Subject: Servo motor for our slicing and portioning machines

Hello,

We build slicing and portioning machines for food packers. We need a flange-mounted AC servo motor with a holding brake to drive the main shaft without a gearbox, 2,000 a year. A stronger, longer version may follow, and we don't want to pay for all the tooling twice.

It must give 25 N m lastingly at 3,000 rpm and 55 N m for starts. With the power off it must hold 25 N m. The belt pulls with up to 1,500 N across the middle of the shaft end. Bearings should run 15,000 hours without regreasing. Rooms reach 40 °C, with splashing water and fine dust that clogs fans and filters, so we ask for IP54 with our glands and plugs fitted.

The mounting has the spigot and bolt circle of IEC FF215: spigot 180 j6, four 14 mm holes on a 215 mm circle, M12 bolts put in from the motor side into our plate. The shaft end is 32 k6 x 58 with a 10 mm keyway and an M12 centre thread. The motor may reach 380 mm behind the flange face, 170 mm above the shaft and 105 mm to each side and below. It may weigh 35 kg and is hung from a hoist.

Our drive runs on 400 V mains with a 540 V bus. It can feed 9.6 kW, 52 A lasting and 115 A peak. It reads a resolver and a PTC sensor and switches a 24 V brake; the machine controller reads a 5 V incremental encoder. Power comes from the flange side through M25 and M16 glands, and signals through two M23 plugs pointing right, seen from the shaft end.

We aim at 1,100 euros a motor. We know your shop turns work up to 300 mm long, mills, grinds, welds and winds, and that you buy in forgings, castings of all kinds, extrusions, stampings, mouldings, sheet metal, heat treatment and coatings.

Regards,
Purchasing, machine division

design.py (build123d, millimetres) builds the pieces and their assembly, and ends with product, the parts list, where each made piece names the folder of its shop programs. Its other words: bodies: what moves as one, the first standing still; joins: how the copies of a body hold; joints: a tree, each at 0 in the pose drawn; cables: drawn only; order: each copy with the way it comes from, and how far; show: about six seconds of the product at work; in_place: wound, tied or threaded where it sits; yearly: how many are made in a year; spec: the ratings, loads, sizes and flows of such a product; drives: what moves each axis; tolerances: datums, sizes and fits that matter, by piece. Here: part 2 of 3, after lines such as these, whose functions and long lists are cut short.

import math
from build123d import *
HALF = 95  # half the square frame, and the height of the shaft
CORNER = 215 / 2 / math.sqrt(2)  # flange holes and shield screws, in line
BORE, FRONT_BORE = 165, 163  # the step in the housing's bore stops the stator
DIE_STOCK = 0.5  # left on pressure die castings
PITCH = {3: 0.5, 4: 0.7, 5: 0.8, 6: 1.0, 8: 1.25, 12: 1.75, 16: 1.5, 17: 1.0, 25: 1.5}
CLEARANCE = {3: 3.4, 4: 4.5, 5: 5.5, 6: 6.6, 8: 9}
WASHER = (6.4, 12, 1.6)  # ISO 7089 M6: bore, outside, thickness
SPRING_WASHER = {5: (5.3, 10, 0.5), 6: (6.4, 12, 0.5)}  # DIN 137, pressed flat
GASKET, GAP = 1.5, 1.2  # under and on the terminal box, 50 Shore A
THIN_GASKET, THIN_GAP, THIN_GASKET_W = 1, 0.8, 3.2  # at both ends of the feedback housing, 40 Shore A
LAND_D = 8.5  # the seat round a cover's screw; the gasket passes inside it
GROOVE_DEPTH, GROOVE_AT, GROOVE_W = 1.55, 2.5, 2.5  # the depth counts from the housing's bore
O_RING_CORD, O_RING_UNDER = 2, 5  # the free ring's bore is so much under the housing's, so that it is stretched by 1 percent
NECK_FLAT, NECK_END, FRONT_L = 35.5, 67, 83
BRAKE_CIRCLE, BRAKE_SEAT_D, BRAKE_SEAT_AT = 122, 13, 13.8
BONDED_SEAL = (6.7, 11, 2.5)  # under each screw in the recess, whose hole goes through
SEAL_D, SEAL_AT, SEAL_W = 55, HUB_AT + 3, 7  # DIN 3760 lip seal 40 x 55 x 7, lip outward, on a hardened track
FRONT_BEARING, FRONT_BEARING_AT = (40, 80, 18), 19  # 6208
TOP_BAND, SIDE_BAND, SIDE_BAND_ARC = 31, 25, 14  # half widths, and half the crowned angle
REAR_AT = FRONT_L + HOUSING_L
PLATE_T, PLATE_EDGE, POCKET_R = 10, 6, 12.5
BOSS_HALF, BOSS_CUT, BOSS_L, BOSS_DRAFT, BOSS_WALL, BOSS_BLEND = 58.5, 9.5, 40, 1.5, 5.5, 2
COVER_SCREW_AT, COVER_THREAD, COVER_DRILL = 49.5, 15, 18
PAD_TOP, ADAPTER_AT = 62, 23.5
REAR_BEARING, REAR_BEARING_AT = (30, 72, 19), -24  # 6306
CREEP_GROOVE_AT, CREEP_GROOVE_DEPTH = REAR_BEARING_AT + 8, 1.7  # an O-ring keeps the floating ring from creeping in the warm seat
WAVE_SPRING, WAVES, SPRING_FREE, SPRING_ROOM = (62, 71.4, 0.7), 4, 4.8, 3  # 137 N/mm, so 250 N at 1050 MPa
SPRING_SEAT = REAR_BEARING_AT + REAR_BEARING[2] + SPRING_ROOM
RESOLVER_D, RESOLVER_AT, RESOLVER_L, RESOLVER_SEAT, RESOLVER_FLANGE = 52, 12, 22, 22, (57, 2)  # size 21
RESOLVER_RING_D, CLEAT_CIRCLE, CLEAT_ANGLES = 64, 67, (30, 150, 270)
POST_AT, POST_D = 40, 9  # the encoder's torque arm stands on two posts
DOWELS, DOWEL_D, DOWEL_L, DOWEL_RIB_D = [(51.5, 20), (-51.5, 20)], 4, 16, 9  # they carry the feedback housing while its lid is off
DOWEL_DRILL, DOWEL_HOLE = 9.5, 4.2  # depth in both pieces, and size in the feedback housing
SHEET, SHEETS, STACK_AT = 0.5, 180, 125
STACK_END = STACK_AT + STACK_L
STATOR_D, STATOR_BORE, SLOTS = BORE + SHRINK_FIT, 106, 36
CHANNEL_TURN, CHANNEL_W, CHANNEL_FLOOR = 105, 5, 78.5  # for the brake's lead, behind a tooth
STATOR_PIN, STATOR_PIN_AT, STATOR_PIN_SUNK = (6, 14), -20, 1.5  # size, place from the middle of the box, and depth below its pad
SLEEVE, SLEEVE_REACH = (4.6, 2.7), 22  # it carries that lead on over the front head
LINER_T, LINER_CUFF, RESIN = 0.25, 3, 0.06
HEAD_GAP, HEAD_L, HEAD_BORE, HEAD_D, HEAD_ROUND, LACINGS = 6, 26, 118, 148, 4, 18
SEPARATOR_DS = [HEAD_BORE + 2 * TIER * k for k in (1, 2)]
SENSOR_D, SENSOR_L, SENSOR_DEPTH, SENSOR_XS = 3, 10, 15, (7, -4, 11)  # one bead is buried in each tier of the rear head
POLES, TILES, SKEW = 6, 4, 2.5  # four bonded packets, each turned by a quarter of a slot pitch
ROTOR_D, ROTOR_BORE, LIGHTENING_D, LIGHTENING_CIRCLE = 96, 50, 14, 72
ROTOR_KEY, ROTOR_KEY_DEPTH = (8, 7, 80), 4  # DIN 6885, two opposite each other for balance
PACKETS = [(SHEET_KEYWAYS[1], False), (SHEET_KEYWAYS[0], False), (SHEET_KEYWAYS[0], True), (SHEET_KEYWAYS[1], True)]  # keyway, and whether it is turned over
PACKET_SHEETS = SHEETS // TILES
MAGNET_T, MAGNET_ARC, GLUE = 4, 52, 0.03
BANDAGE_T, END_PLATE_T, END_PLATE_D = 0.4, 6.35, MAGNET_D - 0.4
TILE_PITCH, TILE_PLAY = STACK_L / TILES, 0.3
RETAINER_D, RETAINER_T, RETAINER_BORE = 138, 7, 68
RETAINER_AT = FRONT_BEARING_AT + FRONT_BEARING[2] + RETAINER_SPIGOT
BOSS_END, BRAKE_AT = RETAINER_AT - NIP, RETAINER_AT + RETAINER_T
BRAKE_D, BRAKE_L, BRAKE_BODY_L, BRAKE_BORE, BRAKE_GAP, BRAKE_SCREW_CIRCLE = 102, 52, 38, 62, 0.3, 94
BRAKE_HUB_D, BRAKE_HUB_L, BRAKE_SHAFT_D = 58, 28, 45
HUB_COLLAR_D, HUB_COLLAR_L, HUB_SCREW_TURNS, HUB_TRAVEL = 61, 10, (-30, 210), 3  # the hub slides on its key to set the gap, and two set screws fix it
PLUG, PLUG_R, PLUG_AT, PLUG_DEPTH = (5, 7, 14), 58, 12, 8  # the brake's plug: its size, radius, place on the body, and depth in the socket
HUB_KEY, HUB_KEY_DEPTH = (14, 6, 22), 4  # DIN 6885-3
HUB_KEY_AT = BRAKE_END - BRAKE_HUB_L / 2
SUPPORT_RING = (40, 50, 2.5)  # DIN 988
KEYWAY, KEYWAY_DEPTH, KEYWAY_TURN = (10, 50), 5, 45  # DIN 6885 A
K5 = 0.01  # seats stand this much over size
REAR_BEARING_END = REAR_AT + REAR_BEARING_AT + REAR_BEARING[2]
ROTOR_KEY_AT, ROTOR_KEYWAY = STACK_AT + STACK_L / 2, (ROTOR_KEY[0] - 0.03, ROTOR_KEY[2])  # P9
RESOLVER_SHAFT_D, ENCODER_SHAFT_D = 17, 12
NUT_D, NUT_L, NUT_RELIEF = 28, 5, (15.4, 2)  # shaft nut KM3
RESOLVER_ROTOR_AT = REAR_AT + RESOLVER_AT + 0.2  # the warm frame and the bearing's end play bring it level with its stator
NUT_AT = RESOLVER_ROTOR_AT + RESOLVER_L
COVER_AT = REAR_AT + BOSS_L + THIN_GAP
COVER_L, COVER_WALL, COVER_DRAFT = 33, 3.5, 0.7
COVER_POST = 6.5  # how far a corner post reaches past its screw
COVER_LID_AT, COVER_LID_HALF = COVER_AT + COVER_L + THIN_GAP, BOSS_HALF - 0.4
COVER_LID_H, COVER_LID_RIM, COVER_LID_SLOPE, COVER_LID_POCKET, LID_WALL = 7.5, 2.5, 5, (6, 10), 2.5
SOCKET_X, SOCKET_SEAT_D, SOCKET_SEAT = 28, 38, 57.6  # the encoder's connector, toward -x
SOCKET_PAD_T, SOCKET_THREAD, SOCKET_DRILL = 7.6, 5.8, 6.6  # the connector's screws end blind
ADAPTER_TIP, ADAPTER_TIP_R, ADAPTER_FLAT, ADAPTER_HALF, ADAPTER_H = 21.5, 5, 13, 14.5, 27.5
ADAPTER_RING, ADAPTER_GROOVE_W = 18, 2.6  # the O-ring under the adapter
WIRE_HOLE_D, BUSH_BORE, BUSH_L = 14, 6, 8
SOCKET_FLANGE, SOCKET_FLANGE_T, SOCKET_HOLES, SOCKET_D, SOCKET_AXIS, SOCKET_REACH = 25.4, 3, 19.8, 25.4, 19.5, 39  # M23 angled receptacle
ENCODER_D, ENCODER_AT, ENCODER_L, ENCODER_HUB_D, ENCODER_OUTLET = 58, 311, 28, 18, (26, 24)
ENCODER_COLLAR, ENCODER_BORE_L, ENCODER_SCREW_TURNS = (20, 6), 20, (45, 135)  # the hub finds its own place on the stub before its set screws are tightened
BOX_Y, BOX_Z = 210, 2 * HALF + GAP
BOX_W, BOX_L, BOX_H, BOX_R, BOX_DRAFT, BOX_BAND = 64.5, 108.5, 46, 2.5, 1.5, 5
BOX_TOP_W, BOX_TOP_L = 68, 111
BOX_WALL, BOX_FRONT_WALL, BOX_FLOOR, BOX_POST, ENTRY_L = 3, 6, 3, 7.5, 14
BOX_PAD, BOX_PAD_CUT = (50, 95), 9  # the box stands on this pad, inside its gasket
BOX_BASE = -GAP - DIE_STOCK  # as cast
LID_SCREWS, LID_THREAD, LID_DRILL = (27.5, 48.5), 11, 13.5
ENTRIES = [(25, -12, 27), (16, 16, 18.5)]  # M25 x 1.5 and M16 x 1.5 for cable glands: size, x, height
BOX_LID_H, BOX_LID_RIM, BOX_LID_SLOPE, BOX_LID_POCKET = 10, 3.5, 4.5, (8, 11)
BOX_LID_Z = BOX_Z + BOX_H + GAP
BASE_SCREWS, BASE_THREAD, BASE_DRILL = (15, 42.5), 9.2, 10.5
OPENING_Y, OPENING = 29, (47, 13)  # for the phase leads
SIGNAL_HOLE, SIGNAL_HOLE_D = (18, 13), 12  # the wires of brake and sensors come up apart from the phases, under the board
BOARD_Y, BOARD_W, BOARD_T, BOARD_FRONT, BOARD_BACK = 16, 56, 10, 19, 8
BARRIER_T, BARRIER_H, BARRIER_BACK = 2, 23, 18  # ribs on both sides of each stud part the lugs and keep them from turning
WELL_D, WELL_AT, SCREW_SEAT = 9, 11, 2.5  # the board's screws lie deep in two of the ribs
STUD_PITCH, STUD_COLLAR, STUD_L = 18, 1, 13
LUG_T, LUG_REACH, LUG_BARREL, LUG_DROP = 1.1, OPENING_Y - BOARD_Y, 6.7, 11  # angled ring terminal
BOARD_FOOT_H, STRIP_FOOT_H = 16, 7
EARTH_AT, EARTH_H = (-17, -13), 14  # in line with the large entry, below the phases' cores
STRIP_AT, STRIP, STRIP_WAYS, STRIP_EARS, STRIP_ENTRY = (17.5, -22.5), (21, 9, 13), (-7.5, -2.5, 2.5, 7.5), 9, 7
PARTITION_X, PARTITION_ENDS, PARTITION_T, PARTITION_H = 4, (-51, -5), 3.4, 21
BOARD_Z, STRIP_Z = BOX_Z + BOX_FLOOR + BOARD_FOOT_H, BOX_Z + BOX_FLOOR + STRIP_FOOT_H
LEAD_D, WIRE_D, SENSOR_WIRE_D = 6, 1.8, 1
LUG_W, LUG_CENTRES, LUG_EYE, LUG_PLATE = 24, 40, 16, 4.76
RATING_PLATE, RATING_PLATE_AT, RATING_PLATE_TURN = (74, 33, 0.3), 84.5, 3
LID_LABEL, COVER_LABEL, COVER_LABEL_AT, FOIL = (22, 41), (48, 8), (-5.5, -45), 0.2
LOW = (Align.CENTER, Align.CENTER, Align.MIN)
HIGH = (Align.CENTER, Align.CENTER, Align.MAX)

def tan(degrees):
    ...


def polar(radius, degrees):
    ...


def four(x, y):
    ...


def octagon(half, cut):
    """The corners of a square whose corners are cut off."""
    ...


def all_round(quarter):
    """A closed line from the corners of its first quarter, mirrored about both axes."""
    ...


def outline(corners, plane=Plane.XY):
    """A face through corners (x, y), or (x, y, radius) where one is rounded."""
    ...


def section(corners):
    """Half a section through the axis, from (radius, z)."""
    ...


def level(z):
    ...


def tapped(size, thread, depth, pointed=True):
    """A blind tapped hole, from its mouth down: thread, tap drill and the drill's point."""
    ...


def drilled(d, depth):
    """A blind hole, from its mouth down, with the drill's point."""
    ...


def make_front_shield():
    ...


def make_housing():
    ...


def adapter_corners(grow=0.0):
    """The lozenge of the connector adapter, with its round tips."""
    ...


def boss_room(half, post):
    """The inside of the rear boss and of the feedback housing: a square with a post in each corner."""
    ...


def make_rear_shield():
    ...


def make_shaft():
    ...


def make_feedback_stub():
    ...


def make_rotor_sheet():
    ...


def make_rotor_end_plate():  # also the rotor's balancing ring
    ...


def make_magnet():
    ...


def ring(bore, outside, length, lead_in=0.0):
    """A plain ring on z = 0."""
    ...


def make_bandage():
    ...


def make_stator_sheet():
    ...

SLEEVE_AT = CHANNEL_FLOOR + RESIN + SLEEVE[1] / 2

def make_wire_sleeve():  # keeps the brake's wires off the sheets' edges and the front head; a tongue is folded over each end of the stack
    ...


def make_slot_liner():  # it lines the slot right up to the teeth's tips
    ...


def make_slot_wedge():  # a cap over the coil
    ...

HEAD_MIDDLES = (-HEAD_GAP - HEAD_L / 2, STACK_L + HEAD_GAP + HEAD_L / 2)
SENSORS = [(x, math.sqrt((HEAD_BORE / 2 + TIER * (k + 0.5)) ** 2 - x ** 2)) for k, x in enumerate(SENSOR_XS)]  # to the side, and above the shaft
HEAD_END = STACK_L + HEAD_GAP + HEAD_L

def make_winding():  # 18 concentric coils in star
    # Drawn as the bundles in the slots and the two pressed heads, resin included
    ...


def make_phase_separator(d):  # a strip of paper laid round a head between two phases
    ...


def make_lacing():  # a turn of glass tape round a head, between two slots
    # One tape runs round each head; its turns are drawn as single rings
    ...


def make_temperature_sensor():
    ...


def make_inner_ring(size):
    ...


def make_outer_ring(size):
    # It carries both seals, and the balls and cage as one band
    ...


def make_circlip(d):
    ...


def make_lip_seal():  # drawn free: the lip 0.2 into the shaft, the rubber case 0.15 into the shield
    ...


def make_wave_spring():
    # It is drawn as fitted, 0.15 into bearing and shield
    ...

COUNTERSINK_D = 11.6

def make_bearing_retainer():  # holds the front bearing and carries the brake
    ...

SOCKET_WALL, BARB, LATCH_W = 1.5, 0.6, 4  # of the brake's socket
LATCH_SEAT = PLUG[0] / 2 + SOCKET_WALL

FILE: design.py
def make_brake_body():
    r, bore, pilot = BRAKE_D / 2, BRAKE_BORE / 2, RETAINER_BORE / 2 - 0.03
    with BuildPart() as catch:
        extrude(section([(LATCH_SEAT, PLUG_DEPTH / 2), (LATCH_SEAT + BARB, PLUG_DEPTH / 2), (LATCH_SEAT, PLUG_DEPTH - 1)]), LATCH_W / 2, both=True)
    with BuildPart() as body:
        revolve(section([(bore, -2), (pilot - 0.5, -2), (pilot, -1.5), (pilot, 0), (r, 0), (r, BRAKE_BODY_L), (r - 5, BRAKE_BODY_L), (r - 5, BRAKE_BODY_L - 1),
                         (bore + 6, BRAKE_BODY_L - 1), (bore + 6, BRAKE_BODY_L), (bore, BRAKE_BODY_L)]), Axis.Z)
        # Socket for its plug, with the latch's barb
        with Locations(Rot(0, 0, CHANNEL_TURN) * Pos(PLUG_R, 0, PLUG_AT)):
            with Locations((LATCH_SEAT, 0, PLUG_DEPTH)):
                Box(PLUG_R + LATCH_SEAT - r + 1, PLUG[1] + 2 * SOCKET_WALL, PLUG[2], align=(Align.MAX, Align.CENTER, Align.MAX))
            add(catch.part)
            Box(PLUG[0] + 0.1, PLUG[1] + 0.1, PLUG_DEPTH, align=LOW, mode=Mode.SUBTRACT)
        with Locations(Plane.XY.reverse()), PolarLocations(BRAKE_SCREW_CIRCLE / 2, 6):
            add(tapped(5, 12, 14), mode=Mode.SUBTRACT)
    return body.part


def make_brake_plug():  # with its latch
    under, over, hook = LATCH_SEAT + BARB + 0.1, LATCH_SEAT + BARB + 1.1, PLUG_DEPTH / 2 - 0.05
    latch = [(0, PLUG[2]), (0, PLUG[2] - 2), (under, PLUG[2] - 2), (under, hook), (LATCH_SEAT + 0.05, hook), (LATCH_SEAT + 0.05, hook - 1), (under, hook - 2), (over, hook - 2), (over, PLUG[2])]
    with BuildPart() as plug:
        Box(*PLUG, align=LOW)
        chamfer(plug.edges().group_by(Axis.Z)[0], 0.5)
        extrude(section(latch), LATCH_W / 2, both=True)
    return plug.part


def radial(turn, r, z):
    """Where a set screw's head lies, with its tip toward the axis."""
    return Rot(0, 0, turn) * Pos(r, 0, z) * Rot(0, 90, 0)


HUB_SCREWS = [radial(turn, HUB_COLLAR_D / 2, BRAKE_L + HUB_COLLAR_L / 2) for turn in HUB_SCREW_TURNS]


def make_brake_armature():  # armature, diaphragm spring and keyed hub
    r, bore, hub, face, end = BRAKE_D / 2 - 1, BRAKE_SHAFT_D / 2 + 0.01, BRAKE_HUB_D / 2, BRAKE_BODY_L + BRAKE_GAP, BRAKE_L + HUB_COLLAR_L
    with BuildPart() as armature:
        revolve(section([(bore, BRAKE_L - BRAKE_HUB_L), (hub, BRAKE_L - BRAKE_HUB_L), (hub, face + 7), (r - 14, face + 7), (r - 14, face + 6), (BRAKE_BORE / 2, face + 6), (BRAKE_BORE / 2, face), (r, face),
                         (r, face + 6), (r - 6, face + 6), (r - 6, face + 7), (r, face + 7), (r, BRAKE_L), (HUB_COLLAR_D / 2, BRAKE_L), (HUB_COLLAR_D / 2, end),
                         (bore + 0.6, end), (bore, end - 0.6)]), Axis.Z)
        Box(HUB_KEY[0] + 0.02, BRAKE_SHAFT_D / 2 - HUB_KEY_DEPTH + HUB_KEY[1] + 0.2, end, align=(Align.CENTER, Align.MIN, Align.MIN), mode=Mode.SUBTRACT)
        with Locations(*HUB_SCREWS):
            Cylinder(6 / 2, 20, mode=Mode.SUBTRACT)
    return armature.part


def make_key(size, floor):  # DIN 6885 A
    with BuildPart() as key:
        with BuildSketch(Plane.ZX.offset(floor)):
            SlotOverall(size[2], size[0])
        extrude(amount=size[1])
    return key.part


def make_o_ring(bore):  # at the size of its groove, with the cord still round
    with BuildPart() as seal:
        Torus((bore + O_RING_CORD) / 2, O_RING_CORD / 2)
    return seal.part


# ================================================================ resolver and encoder
RESOLVER_BORE, RESOLVER_CABLE_AT = 31, 15.5


def make_resolver_stator():
    r, flange, at = RESOLVER_D / 2 - 0.015, RESOLVER_FLANGE[0] / 2, RESOLVER_SEAT - RESOLVER_AT
    with BuildPart() as stator:
        revolve(section([(RESOLVER_BORE / 2, 1), (r - 0.5, 1), (r, 1.5), (r, at), (flange, at), (flange, at + RESOLVER_FLANGE[1]), (r, at + RESOLVER_FLANGE[1]),
                         (r, RESOLVER_L - 1), (RESOLVER_BORE / 2, RESOLVER_L - 1)]), Axis.Z)
    return stator.part


def make_cleat():  # its foot stays clear of the shield, so that its lip bears
    with BuildPart() as cleat:
        revolve(section([(1.6, 0.12), (4.5, 0.12), (4.5, RESOLVER_FLANGE[1]), (6.8, RESOLVER_FLANGE[1]), (6.8, RESOLVER_FLANGE[1] + 1.5), (1.6, RESOLVER_FLANGE[1] + 1.5)]), Axis.Z)
    return cleat.part


def make_shaft_nut():
    with BuildPart() as nut:
        add(ring(RESOLVER_SHAFT_D, NUT_D, NUT_L))
        with PolarLocations(NUT_D / 2, 4):
            Box(4, 4, NUT_L, align=LOW, mode=Mode.SUBTRACT)
    return nut.part


def make_encoder_body():  # with its sprung torque arm and cable outlet
    foot, r = REAR_AT + BOSS_L - ENCODER_AT, ENCODER_D / 2
    arm = [(r - 8, 0), (r - 8, -0.8), (r + 2, -0.8), (r + 5, foot), (POST_AT + 4.5, foot), (POST_AT + 4.5, foot + 0.8), (r + 5.6, foot + 0.8), (r + 2.6, 0)]
    with BuildPart() as body:
        revolve(section([(ENCODER_HUB_D / 2 + 0.05, 0), (r, 0), (r, ENCODER_L, 2), (ENCODER_HUB_D / 2 + 0.05, ENCODER_L)]), Axis.Z)
        for side in (1, -1):
            extrude(section([(side * x, z) for x, z in arm]), 5, both=True)
        with Locations((POST_AT, 0, foot), (-POST_AT, 0, foot)):
            Cylinder(CLEARANCE[3] / 2, 1, align=LOW, mode=Mode.SUBTRACT)
        with Locations(Plane.ZX.offset(6)), Locations((COVER_AT + COVER_L / 2 - ENCODER_AT, ENCODER_OUTLET[0])):
            Cylinder(4, ENCODER_OUTLET[1] - 6, align=LOW)
    return body.part


ENCODER_SCREWS = [radial(turn, ENCODER_COLLAR[0] / 2, -ENCODER_COLLAR[1] / 2) for turn in ENCODER_SCREW_TURNS]


def make_encoder_hub():  # blind hollow shaft
    r, bore, collar, start = ENCODER_HUB_D / 2, ENCODER_SHAFT_D / 2, ENCODER_COLLAR[0] / 2, -ENCODER_COLLAR[1]
    with BuildPart() as hub:
        revolve(section([(bore, start), (collar, start), (collar, -0.5), (r, -0.5), (r, ENCODER_L), (0, ENCODER_L), (0, ENCODER_BORE_L), (bore, ENCODER_BORE_L)]), Axis.Z)
        with Locations(*ENCODER_SCREWS):
            Cylinder(3 / 2, 10, mode=Mode.SUBTRACT)
    return hub.part


# ================================================================ feedback housing and connectors
SOCKET_PLANE = Plane((SOCKET_X, SOCKET_SEAT, COVER_L / 2), x_dir=(-1, 0, 0), z_dir=(0, 1, 0))


def cover_room(grow):
    """The inside of the feedback housing, with a pad under the connector."""
    half, corners = BOSS_HALF - COVER_WALL + grow, boss_room(BOSS_HALF - COVER_WALL + grow, COVER_POST - grow)
    pad, edge = SOCKET_SEAT - SOCKET_PAD_T + grow, SOCKET_X - SOCKET_FLANGE / 2 - 1
    return [corners[0], (*corners[1][:2], 5), (corners[2][0], pad, 1), (edge, pad, 2), (edge - 4, half, 2), *corners[3:]]


def dowel_rib(x, y, r):
    """Round the dowel at x, y, and straight into the wall."""
    tip, wall = (math.copysign(reach, x) for reach in (abs(x) - r, BOSS_HALF - COVER_WALL / 2))
    return [(tip, y - r, r - 0.5), (wall, y - r), (wall, y + r), (tip, y + r, r - 0.5)]


def feedback_housing_casting():
    start, end = -THIN_GAP - DIE_STOCK, COVER_L + DIE_STOCK
    with BuildPart() as casting:
        extrude(outline(octagon(BOSS_HALF, BOSS_CUT), level(start)), end - start, taper=COVER_DRAFT)
        loft([outline(cover_room(0), level(start)), outline(cover_room(-0.8), level(end))], ruled=True, mode=Mode.SUBTRACT)
        with Locations(*[(*p, start) for p in four(COVER_SCREW_AT, COVER_SCREW_AT)]):  # cored for the drill
            Cone(2.6, 2, end - start, align=LOW, mode=Mode.SUBTRACT)
        for x, y in DOWELS:  # ribs for the dowels
            loft([outline(dowel_rib(x, y, DOWEL_RIB_D / 2 + grow), level(z)) for grow, z in ((-0.3, start), (0.5, end))], ruled=True)
        with Locations(*[(*p, start) for p in DOWELS]):  # cored for the drill
            Cone(1.8, 1.3, DOWEL_DRILL, align=LOW, mode=Mode.SUBTRACT)
    return casting.part


def make_feedback_housing():
    with BuildPart() as housing:
        add(feedback_housing_casting())
        Box(2 * HALF, 2 * HALF, COVER_L, align=LOW, mode=Mode.INTERSECT)
        with Locations(*[(*p, -THIN_GAP) for p in four(COVER_SCREW_AT, COVER_SCREW_AT)]):  # lands
            Cylinder(LAND_D / 2, THIN_GAP, align=LOW)
            Cylinder(CLEARANCE[5] / 2, THIN_GAP + COVER_L, align=LOW, mode=Mode.SUBTRACT)
        with Locations(*DOWELS), Locations(Plane.XY.reverse()):
            add(drilled(DOWEL_HOLE, DOWEL_DRILL), mode=Mode.SUBTRACT)
        with Locations(SOCKET_PLANE):
            Cylinder(SOCKET_SEAT_D / 2, 2, align=LOW, mode=Mode.SUBTRACT)
            Cylinder(WIRE_HOLE_D / 2, SOCKET_PAD_T + 2, align=HIGH, mode=Mode.SUBTRACT)
            with GridLocations(SOCKET_HOLES, SOCKET_HOLES, 2, 2):
                add(tapped(3, SOCKET_THREAD, SOCKET_DRILL, pointed=False), mode=Mode.SUBTRACT)
    return housing.part


def lid_blank(rim_corners, screws, height, rim, slope, pocket, gap):
    """A shallow die-cast lid with a bevelled edge and sunk corners; rim_corners(inset) is its outline."""
    land, grow = 4.5, (pocket[1] - pocket[0]) / (height - rim)
    with BuildPart() as lid:
        loft([outline(rim_corners(inset), level(z)) for inset, z in ((0, 0), (0.1, rim), (slope, height))], ruled=True)
        with Locations(*[(*p, rim) for p in four(*screws)]):
            Cone(pocket[0], pocket[1] + grow, height - rim + 1, align=LOW, mode=Mode.SUBTRACT)
        with BuildPart(mode=Mode.SUBTRACT):  # hollow underside
            loft([outline(rim_corners(land), level(0)), outline(rim_corners(slope + 1.5), level(height - LID_WALL))], ruled=True)
            with Locations(*four(*screws)):
                Cone(pocket[0] + 1.5, pocket[1] + 2, height - LID_WALL, align=LOW, mode=Mode.SUBTRACT)
        with Locations(*four(*screws)):  # lands
            Cone(LAND_D / 2 - 0.1, LAND_D / 2, gap, align=HIGH)
    return lid.part


def cover_rim(inset):
    return octagon(COVER_LID_HALF - inset, BOSS_CUT - 0.2 - inset * (2 - math.sqrt(2)))


def feedback_lid_casting():
    return lid_blank(cover_rim, (COVER_SCREW_AT, COVER_SCREW_AT), COVER_LID_H, COVER_LID_RIM, COVER_LID_SLOPE, COVER_LID_POCKET, THIN_GAP)


def make_feedback_lid():
    with BuildPart() as lid:
        add(feedback_lid_casting())
        with Locations(*four(COVER_SCREW_AT, COVER_SCREW_AT)):
            Cylinder(CLEARANCE[5] / 2, 2 * COVER_LID_H, mode=Mode.SUBTRACT)
    return lid.part


def make_connector_adapter():
    with BuildPart() as adapter:
        extrude(outline(adapter_corners()), ADAPTER_H)
        Cylinder(WIRE_HOLE_D / 2, ADAPTER_H, align=LOW, mode=Mode.SUBTRACT)
        add(ring(ADAPTER_RING, ADAPTER_RING + 2 * ADAPTER_GROOVE_W, GROOVE_DEPTH), mode=Mode.SUBTRACT)  # O-ring groove
        with Locations((ADAPTER_TIP, 0), (-ADAPTER_TIP, 0)):
            Cylinder(CLEARANCE[4] / 2, ADAPTER_H, align=LOW, mode=Mode.SUBTRACT)
        with Locations((0, 0, ADAPTER_H)), GridLocations(SOCKET_HOLES, SOCKET_HOLES, 2, 2):
            add(tapped(3, SOCKET_THREAD, SOCKET_DRILL), mode=Mode.SUBTRACT)
    return adapter.part


BARREL_AXIS = Axis((0, 0, SOCKET_AXIS), (1, 0, 0))
INSERT_LINE = [(-6, 5.5), (16, 5.5), (16, 10), (SOCKET_REACH - 9, 10)]  # (along the barrel, radius)


def along_barrel(corners):
    return outline([(x, SOCKET_AXIS + r) for x, r in corners], Plane.XZ)


def make_connector_shell():
    r, neck = SOCKET_D / 2, SOCKET_REACH - 17
    with BuildPart() as shell:
        # Faceted barrel, mitred into the round foot
        with BuildSketch(Plane.YZ.offset(-r)), Locations((0, SOCKET_AXIS)):
            RegularPolygon(r + 0.3, 12, rotation=90)
        extrude(amount=r + neck)
        with BuildSketch():
            Circle(r - 0.2)
            Rectangle(neck, 2 * r + 2, align=(Align.MIN, Align.CENTER))
        extrude(amount=SOCKET_AXIS + r + 1, mode=Mode.INTERSECT)
        Cylinder(r - 0.2, SOCKET_AXIS, align=LOW)
        with BuildSketch():
            RectangleRounded(SOCKET_FLANGE, SOCKET_FLANGE, 2.8)
        extrude(amount=SOCKET_FLANGE_T)
        # Collar, seal groove and the M23 x 1 coupling thread
        revolve(along_barrel([(neck, 0), (neck, 12.2), (neck + 1, 12.2), (neck + 1, 13), (neck + 3.5, 13), (neck + 3.5, 12.2), (neck + 4.5, 12.2), (neck + 4.5, 13), (neck + 7, 13),
                              (neck + 8, 11), (neck + 9, 11), (neck + 9.5, 11.5), (SOCKET_REACH - 0.5, 11.5), (SOCKET_REACH, 11), (SOCKET_REACH, 0)]), BARREL_AXIS)
        revolve(along_barrel([(INSERT_LINE[0][0], 0), *INSERT_LINE[:-1], (SOCKET_REACH, 10), (SOCKET_REACH, 0)]), BARREL_AXIS, mode=Mode.SUBTRACT)
        Cylinder(WIRE_HOLE_D / 2, SOCKET_AXIS, align=LOW, mode=Mode.SUBTRACT)
        with GridLocations(SOCKET_HOLES, SOCKET_HOLES, 2, 2):
            Cylinder(CLEARANCE[3] / 2, SOCKET_FLANGE_T, align=LOW, mode=Mode.SUBTRACT)
            with Locations((0, 0, SOCKET_FLANGE_T)):
                Cylinder(3.1, 2 * SOCKET_AXIS, align=LOW, mode=Mode.SUBTRACT)
    return shell.part


def make_connector_insert():
    with BuildPart() as insert:
        revolve(along_barrel([(INSERT_LINE[0][0], 0), *INSERT_LINE, (INSERT_LINE[-1][0], 0)]), BARREL_AXIS)
        with BuildSketch(Plane.YZ.offset(INSERT_LINE[-1][0])), Locations((0, SOCKET_AXIS)):
            for radius, pins in ((6.5, 9), (2.4, 3)):
                with PolarLocations(radius, pins, 90):
                    Circle(0.5)
        extrude(amount=7)
    return insert.part


# ================================================================ terminal box
def box_outline(width, length, radius):
    return [(x, y, radius) for x, y in four(width / 2, length / 2)]


def box_room(grow):
    """The inside of the box: a thicker front wall for the glands, and a post in each corner."""
    x, rear, front = BOX_W / 2 - BOX_WALL + grow, BOX_L / 2 - BOX_WALL + grow, BOX_L / 2 - BOX_FRONT_WALL + grow
    post = BOX_POST - grow
    px, py = LID_SCREWS[0] - post, LID_SCREWS[1] - post
    right = [(px, -front, 0.8), (px, -py, post - 2), (x, -py, 1), (x, py, 1), (px, py, post - 1), (px, rear, 1)]
    return right + [(-a, b, r) for a, b, r in right[::-1]]


def box_pad(grow=0.0):
    x, y, cut = BOX_PAD[0] / 2 + grow, BOX_PAD[1] / 2 + grow, BOX_PAD_CUT + grow * (2 - math.sqrt(2))
    return all_round([(x, y - cut, 3), (x - cut, y, 3)])


BOARD_SCREWS = [(side * STUD_PITCH / 2, BOARD_Y - WELL_AT) for side in (1, -1)]
STRIP_SCREWS = [(STRIP_AT[0], STRIP_AT[1] + side * STRIP_EARS) for side in (1, -1)]
FEET = [*[(*p, BOX_FLOOR + BOARD_FOOT_H) for p in BOARD_SCREWS], *[(*p, BOX_FLOOR + STRIP_FOOT_H) for p in STRIP_SCREWS]]
FOOT_THREAD, FOOT_DRILL = 7, 8.2
FRONT_WALL = Plane((0, -BOX_L / 2, BOX_BASE), x_dir=(1, 0, 0), z_dir=(0, -1, -tan(BOX_DRAFT)))  # the entries stand square to it, for the glands' seals


def terminal_box_casting():
    start, band, top = BOX_BASE, BOX_H - BOX_BAND, BOX_H + DIE_STOCK
    with BuildPart() as casting:
        extrude(outline(box_outline(BOX_W, BOX_L, BOX_R), level(start)), top - start, taper=-BOX_DRAFT)
        # The rim's band runs along the sides only, and leaves the front wall flat for the glands
        extrude(outline(box_outline(BOX_TOP_W, BOX_TOP_L - 1, BOX_R + 0.5), level(top)), band - top, taper=BOX_DRAFT)
        # The room, and the bosses and the partition on its floor
        loft([outline(box_room(0), level(BOX_FLOOR)), outline(box_room(1.1), level(top))], ruled=True, mode=Mode.SUBTRACT)
        with Locations((0, 0, BOX_FLOOR)):
            with Locations(*BOARD_SCREWS, (0, BOARD_Y)):
                Cone(4.3, 3.5, BOARD_FOOT_H, align=LOW)
            with Locations(*STRIP_SCREWS):
                Cone(4.2, 3.8, STRIP_FOOT_H, align=LOW)
            with Locations(EARTH_AT):
                Cone(6.3, 5.5, EARTH_H, align=LOW)
        with BuildSketch(level(BOX_FLOOR)), Locations((PARTITION_X, sum(PARTITION_ENDS) / 2)):
            SlotOverall(PARTITION_ENDS[1] - PARTITION_ENDS[0], PARTITION_T, rotation=90)
        extrude(amount=PARTITION_H, taper=2)
        # Cores of the deeper threads, and the opening for the leads
        with Locations(*[(*p, top) for p in four(*LID_SCREWS)]):
            Cone(1.5, 2, BOX_H / 2 - 2, align=HIGH, mode=Mode.SUBTRACT)
        with Locations(*[(*p, start) for p in four(*LID_SCREWS)]):  # the posts are cored from below
            Cone(3, 2.4, BOX_H / 2, align=LOW, mode=Mode.SUBTRACT)
        with Locations((*EARTH_AT, start)):
            Cone(1.8, 2.3, BOX_FLOOR + EARTH_H - start, align=LOW, mode=Mode.SUBTRACT)
        with BuildSketch(level(start)), Locations((0, OPENING_Y)):
            SlotOverall(*OPENING)
        extrude(amount=BOX_FLOOR - start, taper=-3, mode=Mode.SUBTRACT)
    return casting.part


def make_terminal_box():
    with BuildPart() as box:
        add(terminal_box_casting())
        with BuildPart(mode=Mode.INTERSECT):
            Box(2 * BOX_W, 2 * BOX_L, BOX_H, align=LOW)
            extrude(outline(box_pad()), -GAP)
        with Locations(*[(*p, BOX_H) for p in four(*LID_SCREWS)]):
            add(tapped(5, LID_THREAD, LID_DRILL), mode=Mode.SUBTRACT)
        for size, x, z in ENTRIES:
            with Locations(FRONT_WALL.offset(1)), Locations((x, z - BOX_BASE)):
                Cylinder(size / 2, ENTRY_L + 1, align=HIGH, mode=Mode.SUBTRACT)
        # Holes in the floor
        with Locations(*four(*BASE_SCREWS)):
            Cylinder(CLEARANCE[5] / 2, 2 * BOX_FLOOR, mode=Mode.SUBTRACT)
        with Locations(SIGNAL_HOLE):
            Cylinder(SIGNAL_HOLE_D / 2, 2 * BOX_FLOOR, mode=Mode.SUBTRACT)
        with Locations(*FEET):
            add(tapped(3, FOOT_THREAD, FOOT_DRILL), mode=Mode.SUBTRACT)
        with Locations(EARTH_AT):
            Cylinder(6 / 2, 2 * (BOX_FLOOR + EARTH_H), mode=Mode.SUBTRACT)
    return box.part


def box_lid_rim(inset):
    return box_outline(BOX_TOP_W - 2 * inset, BOX_TOP_L - 2 * inset, 4 - inset / 2)


def box_lid_casting():
    return lid_blank(box_lid_rim, LID_SCREWS, BOX_LID_H, BOX_LID_RIM, BOX_LID_SLOPE, BOX_LID_POCKET, GAP)


def make_box_lid():
    with BuildPart() as lid:
        add(box_lid_casting())
        with Locations(*four(*LID_SCREWS)):
            Cylinder(CLEARANCE[5] / 2, 2 * BOX_LID_H, mode=Mode.SUBTRACT)
    return lid.part


STUDS = (-STUD_PITCH, 0, STUD_PITCH)
STUD_ROOT = 4  # of solid board under each stud
LUG_Z = BOARD_Z + BOARD_T + STUD_COLLAR


def make_terminal_board():
    front = (Align.CENTER, Align.MIN, Align.MIN)
    with BuildPart() as board:
        with Locations((0, -BOARD_FRONT)):
            Box(BOARD_W, BOARD_FRONT + BOARD_BACK, BOARD_T, align=front)
            with GridLocations(STUD_PITCH, 0, len(STUDS) + 1, 1):
                Box(BARRIER_T, BOARD_FRONT + BARRIER_BACK, BARRIER_H, align=front)
        with Locations(*[(x, 0, STUD_ROOT) for x in STUDS]):
            Cylinder(5, BOARD_T, align=LOW, mode=Mode.SUBTRACT)
        with Locations(*[(x, y - BOARD_Y, BARRIER_H) for x, y in BOARD_SCREWS]):
            Cylinder(WELL_D / 2, BARRIER_H, align=HIGH)
            CounterBoreHole(CLEARANCE[3] / 2, 3.3, BARRIER_H - SCREW_SEAT)
    return board.part


def make_terminal_stud():
    root = STUD_ROOT - BOARD_T - STUD_COLLAR
    with BuildPart() as stud:
        revolve(section([(0, root), (5, root), (5, 0), (3, 0), (3, STUD_L - 0.6), (2.4, STUD_L), (0, STUD_L)]), Axis.Z)
    return stud.part


def make_cable_lug():  # its barrel points down, over the opening
    with BuildPart() as lug:
        with BuildSketch():
            Circle(5.5)
            Rectangle(6, LUG_REACH, align=(Align.CENTER, Align.MIN))
            Circle(3.25, mode=Mode.SUBTRACT)
        extrude(amount=LUG_T)
        with Locations((0, LUG_REACH, LUG_T)):
            Cylinder(LUG_BARREL / 2, LUG_T + LUG_DROP, align=HIGH)
    return lug.part


def make_terminal_strip():
    with BuildPart() as strip:
        Box(*STRIP, align=LOW)
        with BuildSketch():
            SlotCenterToCenter(2 * STRIP_EARS, 7, rotation=90)
            with Locations((0, STRIP_EARS), (0, -STRIP_EARS)):
                Circle(CLEARANCE[3] / 2, mode=Mode.SUBTRACT)
        extrude(amount=SCREW_SEAT)
        with Locations(*[(x, y, STRIP[2]) for x in STRIP_WAYS for y in (-2.2, 2.2)]):
            Cylinder(1.6, 2, align=HIGH, mode=Mode.SUBTRACT)
    return strip.part


GROMMET_L, GROMMET_LIP = BOX_FLOOR + GAP + 11, 1.2


def make_lead_grommet():
    with BuildPart() as grommet:
        for grow, start, end in ((0, -GROMMET_L, 0), (3, 0, GROMMET_LIP)):
            with BuildSketch(level(start)):
                SlotOverall(OPENING[0] + grow, OPENING[1] + grow)
                SlotOverall(OPENING[0] - 3, OPENING[1] - 3, mode=Mode.SUBTRACT)
            extrude(amount=end - start)
    return grommet.part


def make_signal_grommet():
    r = SIGNAL_HOLE_D / 2
    with BuildPart() as grommet:
        revolve(section([(r - 1.2, -GROMMET_L), (r, -GROMMET_L), (r, 0), (r + 1, 0), (r + 1, GROMMET_LIP), (r - 1.2, GROMMET_LIP)]), Axis.Z)
    return grommet.part


# ================================================================ flat pieces: (outline, window, thickness)
def inside_lands(half_x, half_y, screws):
    """A gasket's outline, notched at the corners so that the lands hold it in place."""
    r = LAND_D / 2 + 0.2
    x, y = screws[0] - r, screws[1] - r
    return all_round([(half_x, y, 1), (x, y, r), (x, half_y, 1)])


GASKETS = {  # drawn as cut, so a tenth of their thickness into each face
    "Box gasket": (box_outline(2 * TOP_BAND - 1, BOX_L - 3, BOX_R), box_pad(0.5), GASKET),
    "Box lid gasket": (inside_lands(BOX_TOP_W / 2 - 0.2, BOX_TOP_L / 2 - 0.2, LID_SCREWS), box_room(-0.1), GASKET),
    "Feedback gasket": (inside_lands(COVER_LID_HALF, COVER_LID_HALF, (COVER_SCREW_AT, COVER_SCREW_AT)), boss_room(COVER_LID_HALF - THIN_GASKET_W, COVER_POST + 1.1), THIN_GASKET),
}
LABELS = {
    "Lid label": (box_outline(*LID_LABEL, 1), None, FOIL),
    "Encoder label": (box_outline(*COVER_LABEL, 1), None, FOIL),
}


def flat_piece(corners, window, thickness):
    with BuildPart() as piece:
        with BuildSketch():
            add(outline(corners))
            if window:
                add(outline(window), mode=Mode.SUBTRACT)
        extrude(amount=thickness)
    return piece.part


def make_box_gasket():
    return flat_piece(*GASKETS["Box gasket"])


def make_box_lid_gasket():
    return flat_piece(*GASKETS["Box lid gasket"])


def make_feedback_gasket():
    return flat_piece(*GASKETS["Feedback gasket"])


def make_lid_label():
    return flat_piece(*LABELS["Lid label"])

def make_encoder_label():
    return flat_piece(*LABELS["Encoder label"])


RATING_PLATE_ARC = math.degrees(RATING_PLATE[1] / (HALF + GLUE + RATING_PLATE[2] / 2))


def make_rating_plate():
    length, _, thickness = RATING_PLATE
    r = HALF + GLUE
    with BuildPart() as plate:
        revolve(section([(r, 0), (r + thickness, 0), (r + thickness, length), (r, length)]), Axis.Z, RATING_PLATE_ARC)
    return plate.part


def make_lifting_lug():
    with BuildPart() as lug:
        with BuildSketch():
            with Locations((0, LUG_CENTRES / 2)):
                SlotCenterToCenter(LUG_CENTRES, LUG_W, rotation=90)
            Circle(CLEARANCE[8] / 2, mode=Mode.SUBTRACT)
            with Locations((0, LUG_CENTRES)):
                Circle(LUG_EYE / 2, mode=Mode.SUBTRACT)
        extrude(amount=LUG_PLATE)
    return lug.part


# ================================================================ standard fasteners
def shank(d, length):
    tip = min(0.12 * d, 0.6)
    return [(0, -length), (d / 2 - tip, -length), (d / 2, tip - length)]


def make_cap_screw(d, length):  # ISO 4762
    head, key = {3: (5.5, 2.5), 5: (8.5, 4), 6: (10, 5), 8: (13, 6)}[d]
    with BuildPart() as screw:
        revolve(section([*shank(d, length), (d / 2, 0), (head / 2, 0), (head / 2, 0.9 * d), (head / 2 - 0.1 * d, d), (0, d)]), Axis.Z)
        with BuildSketch(level(d)):
            RegularPolygon(key / 2, 6, major_radius=False)
        extrude(amount=-0.55 * d, mode=Mode.SUBTRACT)
    return screw.part


def make_pan_screw(d, length):  # ISO 7045
    head, high = {3: (5.6, 2.4), 4: (8, 3.1), 5: (9.5, 3.7), 6: (12, 4.6)}[d]
    with BuildPart() as screw:
        revolve(section([*shank(d, length), (d / 2, 0), (head / 2, 0), (head / 2, 0.65 * high, 0.3 * high), (0.25 * head, high), (0, high)]), Axis.Z)
        with BuildSketch(level(high)):
            Rectangle(d, 0.2 * d)
            Rectangle(0.2 * d, d)
        extrude(amount=-0.55 * high, mode=Mode.SUBTRACT)
    return screw.part


def make_countersunk_screw():  # ISO 10642 M5 x 16
    with BuildPart() as screw:
        revolve(section([*shank(5, 16), (2.5, -3.1), (5.6, 0), (0, 0)]), Axis.Z)
        with BuildSketch():
            RegularPolygon(1.5, 6, major_radius=False)
        extrude(amount=-2.2, mode=Mode.SUBTRACT)
    return screw.part


def make_terminal_nut():  # ISO 4032 M6
    with BuildPart() as nut:
        with BuildSketch():
            RegularPolygon(5, 6, major_radius=False)
        extrude(amount=5.2)
        revolve(section([(3, 0), (5, 0), (6, 0.8), (6, 4.4), (5, 5.2), (3, 5.2)]), Axis.Z, mode=Mode.INTERSECT)
    return nut.part


def make_set_screw(d, length):  # ISO 4026
    with BuildPart() as screw:
        revolve(section([*shank(d, length), (d / 2, 0), (0, 0)]), Axis.Z)
        with BuildSketch():
            RegularPolygon(d / 4, 6, major_radius=False)
        extrude(amount=-d / 2, mode=Mode.SUBTRACT)
    return screw.part


def make_dowel(d, length):  # ISO 2338 m6
    with BuildPart() as pin:
        Cylinder(d / 2 + K5, length, align=LOW)
        chamfer(pin.edges().filter_by(GeomType.CIRCLE), 0.4)
    return pin.part


# ================================================================ places
def axial(y, turn=0, at=(0, 0), forward=False):
    """Round the shaft at y, turned about it, then moved to at (seen from behind); forward points the piece's z to the shaft end."""
    return Location(Plane((0, y, HALF), x_dir=(-1, 0, 0), z_dir=(0, 1, 0))) * Rot(0, 0, turn) * Pos(*at, 0) * Rot(0, 180 * forward, 0)


def in_box(x, y, z):
    return Location((x, BOX_Y + y, z))


def packet_turn(packet):
    """The turn that brings the packet's keyway onto the shaft's."""
    keyway, over = PACKETS[packet]
    return KEYWAY_TURN + (keyway - 90 if over else 90 - keyway)


def rotor_sheet_place(k):
    packet = k // PACKET_SHEETS
    over = PACKETS[packet][1]
    return axial(STACK_AT + SHEET * (k + over), packet_turn(packet), forward=over)


CORNERS = four(CORNER, CORNER)
FRONT_LUG, REAR_LUG = CORNERS[1], CORNERS[0]
BRAKE_SCREWS = [polar(BRAKE_CIRCLE / 2, 30 + 60 * k) for k in range(6)]
CLEATS = [polar(CLEAT_CIRCLE / 2, a) for a in CLEAT_ANGLES]
ADAPTER_Y, ADAPTER_Z = REAR_AT + ADAPTER_AT, HALF + PAD_TOP
SOCKETS = [(0, ADAPTER_Y, ADAPTER_Z + ADAPTER_H), (-SOCKET_X, COVER_AT + COVER_L / 2, HALF + SOCKET_SEAT)]
TERMINALS = [*[(x, BOARD_Y, LUG_Z + LUG_T) for x in STUDS], (*EARTH_AT, BOX_Z + BOX_FLOOR + EARTH_H)]  # U, V, W and earth
SENSOR_Y = STACK_AT + HEAD_END - SENSOR_DEPTH + RESIN
LACING_TURNS = [180 / SLOTS + 360 / LACINGS * k for k in range(LACINGS)]
LACING_PLACES = [(STACK_AT + HEAD_MIDDLES[0], a) for a in LACING_TURNS] + [(STACK_AT + HEAD_MIDDLES[1], a) for a in LACING_TURNS if abs(a - 90) > 20]

if __name__ == "__main__":
    stator_sheet, rotor_sheet, magnet, liner, wedge, lacing = make_stator_sheet(), make_rotor_sheet(), make_magnet(), make_slot_liner(), make_slot_wedge(), make_lacing()
    end_plate, lug, feedback_gasket, sensor = make_rotor_end_plate(), make_lifting_lug(), make_feedback_gasket(), make_temperature_sensor()
    inner_separator, outer_separator = (make_phase_separator(d) for d in SEPARATOR_DS)
    rotor_key, dowel, hub_screw, encoder_screw = make_key(ROTOR_KEY, ROTOR_BORE / 2 - ROTOR_KEY_DEPTH), make_dowel(DOWEL_D, DOWEL_L), make_set_screw(6, 8), make_set_screw(3, 4)
    shell, insert, stud, cable_lug, nut, cleat = make_connector_shell(), make_connector_insert(), make_terminal_stud(), make_cable_lug(), make_terminal_nut(), make_cleat()
    front_screw, rear_screw, retainer_screw, cover_screw = make_cap_screw(8, 35), make_cap_screw(8, 25), make_cap_screw(6, 35), make_cap_screw(5, 50)
    base_screw, cleat_screw, brake_screw = make_cap_screw(5, 12), make_cap_screw(3, 10), make_countersunk_screw()
    lid_screw, adapter_screw, board_screw, small_screw = make_pan_screw(5, 14), make_pan_screw(4, 35), make_pan_screw(3, 8), make_cap_screw(3, 8)
    washer, spring_washer, lid_washer = ring(*WASHER), ring(*SPRING_WASHER[6]), ring(*SPRING_WASHER[5])
    bonded_seal, bush = ring(*BONDED_SEAL), ring(BUSH_BORE, WIRE_HOLE_D + 0.4, BUSH_L, 0.5)

    assembly = Compound(children=[
        axial(FRONT_L) * make_housing(),  # Housing-1
        axial(0) * make_front_shield(),  # Front shield-1
        axial(REAR_AT) * make_rear_shield(),  # Rear shield-1
        axial(FRONT_L + GROOVE_AT + GROOVE_W / 2) * make_o_ring(FRONT_BORE - 2 * GROOVE_DEPTH),  # Front O-ring-1
        axial(REAR_AT - GROOVE_AT - GROOVE_W / 2) * make_o_ring(BORE - 2 * GROOVE_DEPTH),  # Rear O-ring-1
        axial(NECK_END, at=FRONT_LUG, forward=True) * lug,  # Lifting lug-1
        axial(REAR_AT + PLATE_EDGE, at=REAR_LUG) * lug,  # Lifting lug-2
        *[axial(NECK_END - LUG_PLATE * (p == FRONT_LUG), at=p, forward=True) * front_screw for p in CORNERS],  # Front shield screw, thread lock
        *[axial(REAR_AT + PLATE_EDGE + LUG_PLATE * (p == REAR_LUG), at=p) * rear_screw for p in CORNERS],  # Rear shield screw, thread lock
        axial(RATING_PLATE_AT, 180 - RATING_PLATE_TURN - RATING_PLATE_ARC / 2) * make_rating_plate(),  # Rating plate-1

        *[axial(STACK_AT + SHEET * k) * stator_sheet for k in range(SHEETS)],  # Stator sheet
        axial(STACK_AT, CHANNEL_TURN) * make_wire_sleeve(),  # Wire sleeve-1
        *[axial(STACK_AT - LINER_CUFF, 360 / SLOTS * k) * liner for k in range(SLOTS)],  # Slot liner
        *[axial(STACK_AT - LINER_CUFF, 360 / SLOTS * k) * wedge for k in range(SLOTS)],  # Slot wedge
        axial(STACK_AT) * make_winding(),  # Stator winding-1
        *[axial(STACK_AT + middle - HEAD_L / 2) * inner_separator for middle in HEAD_MIDDLES],  # Inner phase separator
        *[axial(STACK_AT + middle - HEAD_L / 2) * outer_separator for middle in HEAD_MIDDLES],  # Outer phase separator
        *[axial(y, a) * lacing for y, a in LACING_PLACES],  # Lacing tape
        *[axial(SENSOR_Y, at=(-x, z)) * sensor for x, z in SENSORS],  # Temperature sensor
        in_box(0, STATOR_PIN_AT, 2 * HALF - STATOR_PIN_SUNK - STATOR_PIN[1]) * make_dowel(*STATOR_PIN),  # Stator pin-1

        axial(0, KEYWAY_TURN) * make_shaft(),  # Shaft-1
        *[axial(y, forward=True) * end_plate for y in (STACK_AT, STACK_END + END_PLATE_T)],  # Rotor end plate
        *[axial(ROTOR_KEY_AT, KEYWAY_TURN + turn) * rotor_key for turn in (0, 180)],  # Rotor key
        *[rotor_sheet_place(k) * rotor_sheet for k in range(SHEETS)],  # Rotor sheet
        *[axial(STACK_AT + TILE_PITCH * t + TILE_PLAY / 2, packet_turn(t) + 360 / POLES * p) * magnet for t in range(TILES) for p in range(POLES)],  # Magnet
        axial(STACK_AT - END_PLATE_T) * make_bandage(),  # Rotor bandage-1

        axial(SEAL_AT + SEAL_W, forward=True) * make_lip_seal(),  # Shaft seal-1
        axial(FRONT_BEARING_AT) * make_inner_ring(FRONT_BEARING),  # Front bearing inner ring-1
        axial(FRONT_BEARING_AT) * make_outer_ring(FRONT_BEARING),  # Front bearing outer ring-1
        axial(FRONT_BEARING_AT, forward=True) * make_circlip(40),  # Front circlip-1
        axial(FRONT_BEARING_AT + FRONT_BEARING[2]) * ring(SUPPORT_RING[0] + 0.1, *SUPPORT_RING[1:], 0.4),  # Support ring-1
        axial(RETAINER_AT) * make_bearing_retainer(),  # Bearing retainer-1
        *[axial(BRAKE_SEAT_AT, at=p, forward=True) * bonded_seal for p in BRAKE_SCREWS],  # Bonded seal
        *[axial(BRAKE_SEAT_AT - BONDED_SEAL[2], at=p, forward=True) * retainer_screw for p in BRAKE_SCREWS],  # Retainer screw, thread lock
        axial(BRAKE_AT) * make_brake_body(),  # Brake body-1
        axial(BRAKE_AT, KEYWAY_TURN) * make_brake_armature(),  # Brake armature-1
        *[axial(RETAINER_AT + COUNTERSINK_D / 2 - 5.6, 60 * k, (BRAKE_SCREW_CIRCLE / 2, 0), True) * brake_screw for k in range(6)],  # Brake screw, thread lock
        axial(HUB_KEY_AT, KEYWAY_TURN) * make_key(HUB_KEY, BRAKE_SHAFT_D / 2 - HUB_KEY_DEPTH),  # Brake key-1
        *[axial(BRAKE_AT, KEYWAY_TURN) * place * hub_screw for place in HUB_SCREWS],  # Brake set screw, thread lock
        axial(BRAKE_AT + PLUG_AT, CHANNEL_TURN, (PLUG_R, 0)) * make_brake_plug(),  # Brake plug-1
        axial(REAR_AT + REAR_BEARING_AT) * make_inner_ring(REAR_BEARING),  # Rear bearing inner ring-1
        axial(REAR_AT + REAR_BEARING_AT) * make_outer_ring(REAR_BEARING),  # Rear bearing outer ring-1
        axial(REAR_BEARING_END) * make_circlip(30),  # Rear circlip-1
        axial(REAR_AT + CREEP_GROOVE_AT + GROOVE_W / 2) * make_o_ring(REAR_BEARING[1] + CREEP_GROOVE_DEPTH - O_RING_CORD),  # Bearing O-ring-1
        axial(0) * make_feedback_stub(),  # Feedback stub-1
        axial(REAR_AT + SPRING_SEAT - SPRING_ROOM) * make_wave_spring(),  # Wave spring-1

        axial(REAR_AT + RESOLVER_AT) * make_resolver_stator(),  # Resolver stator-1
        axial(RESOLVER_ROTOR_AT) * ring(RESOLVER_SHAFT_D + 0.01, RESOLVER_BORE - 0.8, RESOLVER_L, 0.5),  # Resolver rotor-1
        axial(NUT_AT) * make_shaft_nut(),  # Resolver nut, thread lock-1
        *[axial(REAR_AT + RESOLVER_SEAT, at=p) * cleat for p in CLEATS],  # Resolver cleat
        *[axial(REAR_AT + RESOLVER_SEAT + RESOLVER_FLANGE[1] + 1.5, at=p) * cleat_screw for p in CLEATS],  # Cleat screw, thread lock
        axial(ENCODER_AT) * make_encoder_body(),  # Encoder body-1
        axial(ENCODER_AT) * make_encoder_hub(),  # Encoder hub-1
        *[axial(ENCODER_AT) * place * encoder_screw for place in ENCODER_SCREWS],  # Encoder screw, thread lock
        *[axial(REAR_AT + BOSS_L + 0.8, at=(x, 0)) * small_screw for x in (POST_AT, -POST_AT)],  # Torque arm screw, thread lock
        *[axial(y - (THIN_GAP + THIN_GASKET) / 2) * feedback_gasket for y in (COVER_AT, COVER_LID_AT)],  # Feedback gasket
        *[axial(REAR_AT + BOSS_L - DOWEL_L / 2, at=p) * dowel for p in DOWELS],  # Feedback dowel
        axial(COVER_AT) * make_feedback_housing(),  # Feedback housing-1
        axial(COVER_LID_AT) * make_feedback_lid(),  # Feedback lid-1
        *[axial(COVER_LID_AT + COVER_LID_RIM, at=p) * cover_screw for p in four(COVER_SCREW_AT, COVER_SCREW_AT)],  # Feedback screw
        axial(COVER_LID_AT + COVER_LID_H, at=COVER_LABEL_AT) * make_encoder_label(),  # Encoder label-1
        *[Location(p) * Pos(0, 0, -BUSH_L - 0.2) * bush for p in ((0, ADAPTER_Y, HALF + PAD_TOP), SOCKETS[1])],  # Cable bush
        Location((0, ADAPTER_Y, ADAPTER_Z + GROOVE_DEPTH / 2)) * make_o_ring(ADAPTER_RING),  # Adapter O-ring-1
        Location((0, ADAPTER_Y, ADAPTER_Z)) * make_connector_adapter(),  # Connector adapter-1
        *[Location((x, ADAPTER_Y, ADAPTER_Z + ADAPTER_H)) * adapter_screw for x in (ADAPTER_TIP, -ADAPTER_TIP)],  # Adapter screw, thread lock
        *[Location(p) * shell for p in SOCKETS],  # Connector shell
        *[Location(p) * insert for p in SOCKETS],  # Connector insert
        *[Location(p) * Pos(*q, SOCKET_FLANGE_T) * small_screw for p in SOCKETS for q in four(SOCKET_HOLES / 2, SOCKET_HOLES / 2)],  # Connector screw, thread lock

        in_box(0, 0, BOX_Z - (GAP + GASKET) / 2) * make_box_gasket(),  # Box gasket-1
        in_box(0, 0, BOX_Z) * make_terminal_box(),  # Terminal box-1
        *[in_box(*p, BOX_Z + BOX_FLOOR) * base_screw for p in four(*BASE_SCREWS)],  # Box screw, thread lock
        in_box(0, OPENING_Y, BOX_Z + BOX_FLOOR) * make_lead_grommet(),  # Lead grommet-1
        in_box(*SIGNAL_HOLE, BOX_Z + BOX_FLOOR) * make_signal_grommet(),  # Signal grommet-1
        in_box(0, BOARD_Y, BOARD_Z) * make_terminal_board(),  # Terminal board-1
        *[in_box(x, BOARD_Y, LUG_Z) * stud for x in STUDS],  # Terminal stud
        *[in_box(x, BOARD_Y, LUG_Z) * cable_lug for x in STUDS],  # Cable lug
        *[in_box(*p) * washer for p in TERMINALS],  # Terminal washer
        *[in_box(*p) * Pos(0, 0, WASHER[2]) * spring_washer for p in TERMINALS],  # Terminal spring washer
        *[in_box(*p) * Pos(0, 0, WASHER[2] + SPRING_WASHER[6][2]) * nut for p in TERMINALS[:3]],  # Terminal nut
        in_box(*STRIP_AT, STRIP_Z) * make_terminal_strip(),  # Terminal strip-1
        *[in_box(x, y, BOX_Z + z + SCREW_SEAT) * board_screw for x, y, z in FEET],  # Board screw, thread lock
        in_box(*TERMINALS[3]) * Pos(0, 0, WASHER[2] + SPRING_WASHER[6][2]) * make_pan_screw(6, 12),  # Earth screw-1
        in_box(0, 0, BOX_LID_Z - (GAP + GASKET) / 2) * make_box_lid_gasket(),  # Box lid gasket-1
        in_box(0, 0, BOX_LID_Z) * make_box_lid(),  # Box lid-1
        *[in_box(*p, BOX_LID_Z + BOX_LID_RIM) * lid_washer for p in four(*LID_SCREWS)],  # Lid washer
        *[in_box(*p, BOX_LID_Z + BOX_LID_RIM + SPRING_WASHER[5][2]) * lid_screw for p in four(*LID_SCREWS)],  # Lid screw
        in_box(0, 0, BOX_LID_Z + BOX_LID_H) * make_lid_label(),  # Lid label-1
    ])


# ================================================================ product
PAINT = "#a9afb4 paint"
FRONTWARD, REARWARD, UP = [0, -1, 0], [0, 1, 0], [0, 0, 1]


def copies(name, count):
    return [f"{name}-{k + 1}" for k in range(count)]


def made(folder, material, finish, **more):
    return {"folder": folder, "material": material, "finish": finish, **more}


def bought(name, material, finish, grams, **more):
    return {"bought": name, "material": material, "finish": finish, "grams": grams, **more}


def thread(size, start, end, male=False):
    return {"male": male, "d": size, "pitch": PITCH[size], "from": list(start), "to": list(end)}


def put(names, way, travel):
    return {"put": [names] if isinstance(names, str) else names, "from": way, "travel": travel}


def outward(turn):
    x, z = polar(1, turn)
    return [-x, 0, z]


def set_screw_thread(size, place, length):
    return thread(size, place.position, (place * Pos(0, 0, -length)).position)


STATOR_SHEETS, ROTOR_SHEETS, MAGNETS = copies("Stator sheet", SHEETS), copies("Rotor sheet", SHEETS), copies("Magnet", POLES * TILES)
PACKET_NAMES = [ROTOR_SHEETS[k:k + PACKET_SHEETS] for k in range(0, SHEETS, PACKET_SHEETS)]
SEPARATORS, BEADS = [*copies("Inner phase separator", 2), *copies("Outer phase separator", 2)], copies("Temperature sensor", len(SENSORS))
LINERS, WEDGES, TAPES = copies("Slot liner", SLOTS), copies("Slot wedge", SLOTS), copies("Lacing tape", len(LACING_PLACES))
FRONT_BALL_BEARING = "ball bearing 6208-2RS C3, 40 x 80 x 18"
REAR_BALL_BEARING = "ball bearing 6306-2RS C3, 30 x 72 x 19"
BRAKE = "permanent-magnet holding brake 32 N m, 24 V 22.5 W, with two-pole socket"
RESOLVER = "two-pole hollow-shaft resolver, size 21, 7 V 10 kHz"
ENCODER = "incremental encoder 58 mm, blind hollow shaft 12 mm, 2048 lines, 5 V"
CONNECTOR = "M23 angled flange connector, 12 pins, keyed, with flange seal, IP67"
BOARD_NAME = "motor terminal board with barriers, three M6 studs, 63 A 690 V"

# Supply rails, all from the drive in its cabinet, which is left out:
# - Earth: through the M25 entry to its own M6 screw in the box; on through the box's pad, the shields' faces and the covers' lands,
#   which are masked from the paint.
# - Brake: 24 V, 0.94 A from the drive's brake output, which drops at a stop; through the M16 entry to strip ways 3 and 4, then
#   by two 0.5 mm2 wires through the sleeve in the stator's back to the plug on the brake.
# - Winding sensors: the drive's PTC input, 2.5 V, 1 mA; through the M16 entry to strip ways 1 and 2, then through the three beads in series.
#   The wires of brake and sensors have reinforced insulation for 1 kV and 200 C.
# - Resolver: 7 V, 10 kHz, 50 mA from the drive's resolver input; the connector on the adapter, three screened pairs.
# - Encoder: 5 V, 120 mA from the controller's encoder input; the connector on the feedback housing, a screened cable.
def way(*points):
    return [["stator", list(point), list(direction)] for point, direction in points]


def wire(d, colour, *corners):
    """A wire that runs straight from corner to corner, with a bend of a little over three diameters at each."""
    corners = [Vector(corner) for corner in corners]
    runs = [(b - a).normalized() for a, b in zip(corners, corners[1:])]
    points = [(corners[0], runs[0])]
    for corner, before, after in zip(corners[1:], runs, runs[1:]):
        leg = 3.2 * d * tan(before.get_angle(after) / 2)
        points += [(corner - before * leg, before), (corner + after * leg, after)]
    return {"d": d, "finish": f"{colour} plastic", "through": way(*points, (corners[-1], runs[-1]))}


def head_top(x):
    return HALF + math.sqrt((HEAD_D / 2) ** 2 - x ** 2)


LEADS_Y, SIGNAL_Y, SIGNAL_Z = BOX_Y + OPENING_Y, BOX_Y + SIGNAL_HOLE[1], STRIP_Z + STRIP_ENTRY
LINK_Y, LOOP_Y, OVER_HEAD = STACK_AT + HEAD_END + 3.5, STACK_AT + HEAD_END + 5, HALF + HEAD_D / 2 + 4


def to_strip(x, terminal):
    """From the signal hole, under the board, to the back of one of the strip's ways."""
    back, end = BOX_Y + STRIP_AT[1] + STRIP[1] / 2, STRIP_AT[0] + STRIP_WAYS[terminal]
    return [(x, SIGNAL_Y, SIGNAL_Z), (x, back + 16, SIGNAL_Z), (end, back + 4, SIGNAL_Z), (end, back, SIGNAL_Z)]


def from_sensor(k, side, bend=LINK_Y):
    x, z = SENSORS[k]
    return [(x + side * 0.6 * SENSOR_WIRE_D, y, HALF + z) for y in (SENSOR_Y + SENSOR_L, bend)]


def sensor_lead(k, terminal):
    x, hole = from_sensor(k, 1)[0][0], SIGNAL_HOLE[0] - 3 + 1.5 * terminal
    return wire(SENSOR_WIRE_D, "white", *from_sensor(k, 1, LOOP_Y), (x, LOOP_Y, OVER_HEAD), (x, SIGNAL_Y + 7, OVER_HEAD), (hole, SIGNAL_Y, OVER_HEAD), *to_strip(hole, terminal))


def brake_lead(side, colour, terminal):
    """From the plug it rises at 45 degrees, between the front head and the shield's register, to the sleeve."""
    def at(r, y):
        x, z = polar(r, CHANNEL_TURN + side * math.degrees((WIRE_D / 2 + 0.1) / r))
        return -x, y, HALF + z

    crest = STACK_AT - SLEEVE_REACH - 5
    turn = at(SLEEVE_AT, SIGNAL_Y)
    return wire(WIRE_D, colour, at(PLUG_R, BRAKE_AT + PLUG_AT + PLUG[2]), at(PLUG_R, crest - SLEEVE_AT + PLUG_R), at(SLEEVE_AT, crest), turn, *to_strip(turn[0], terminal))
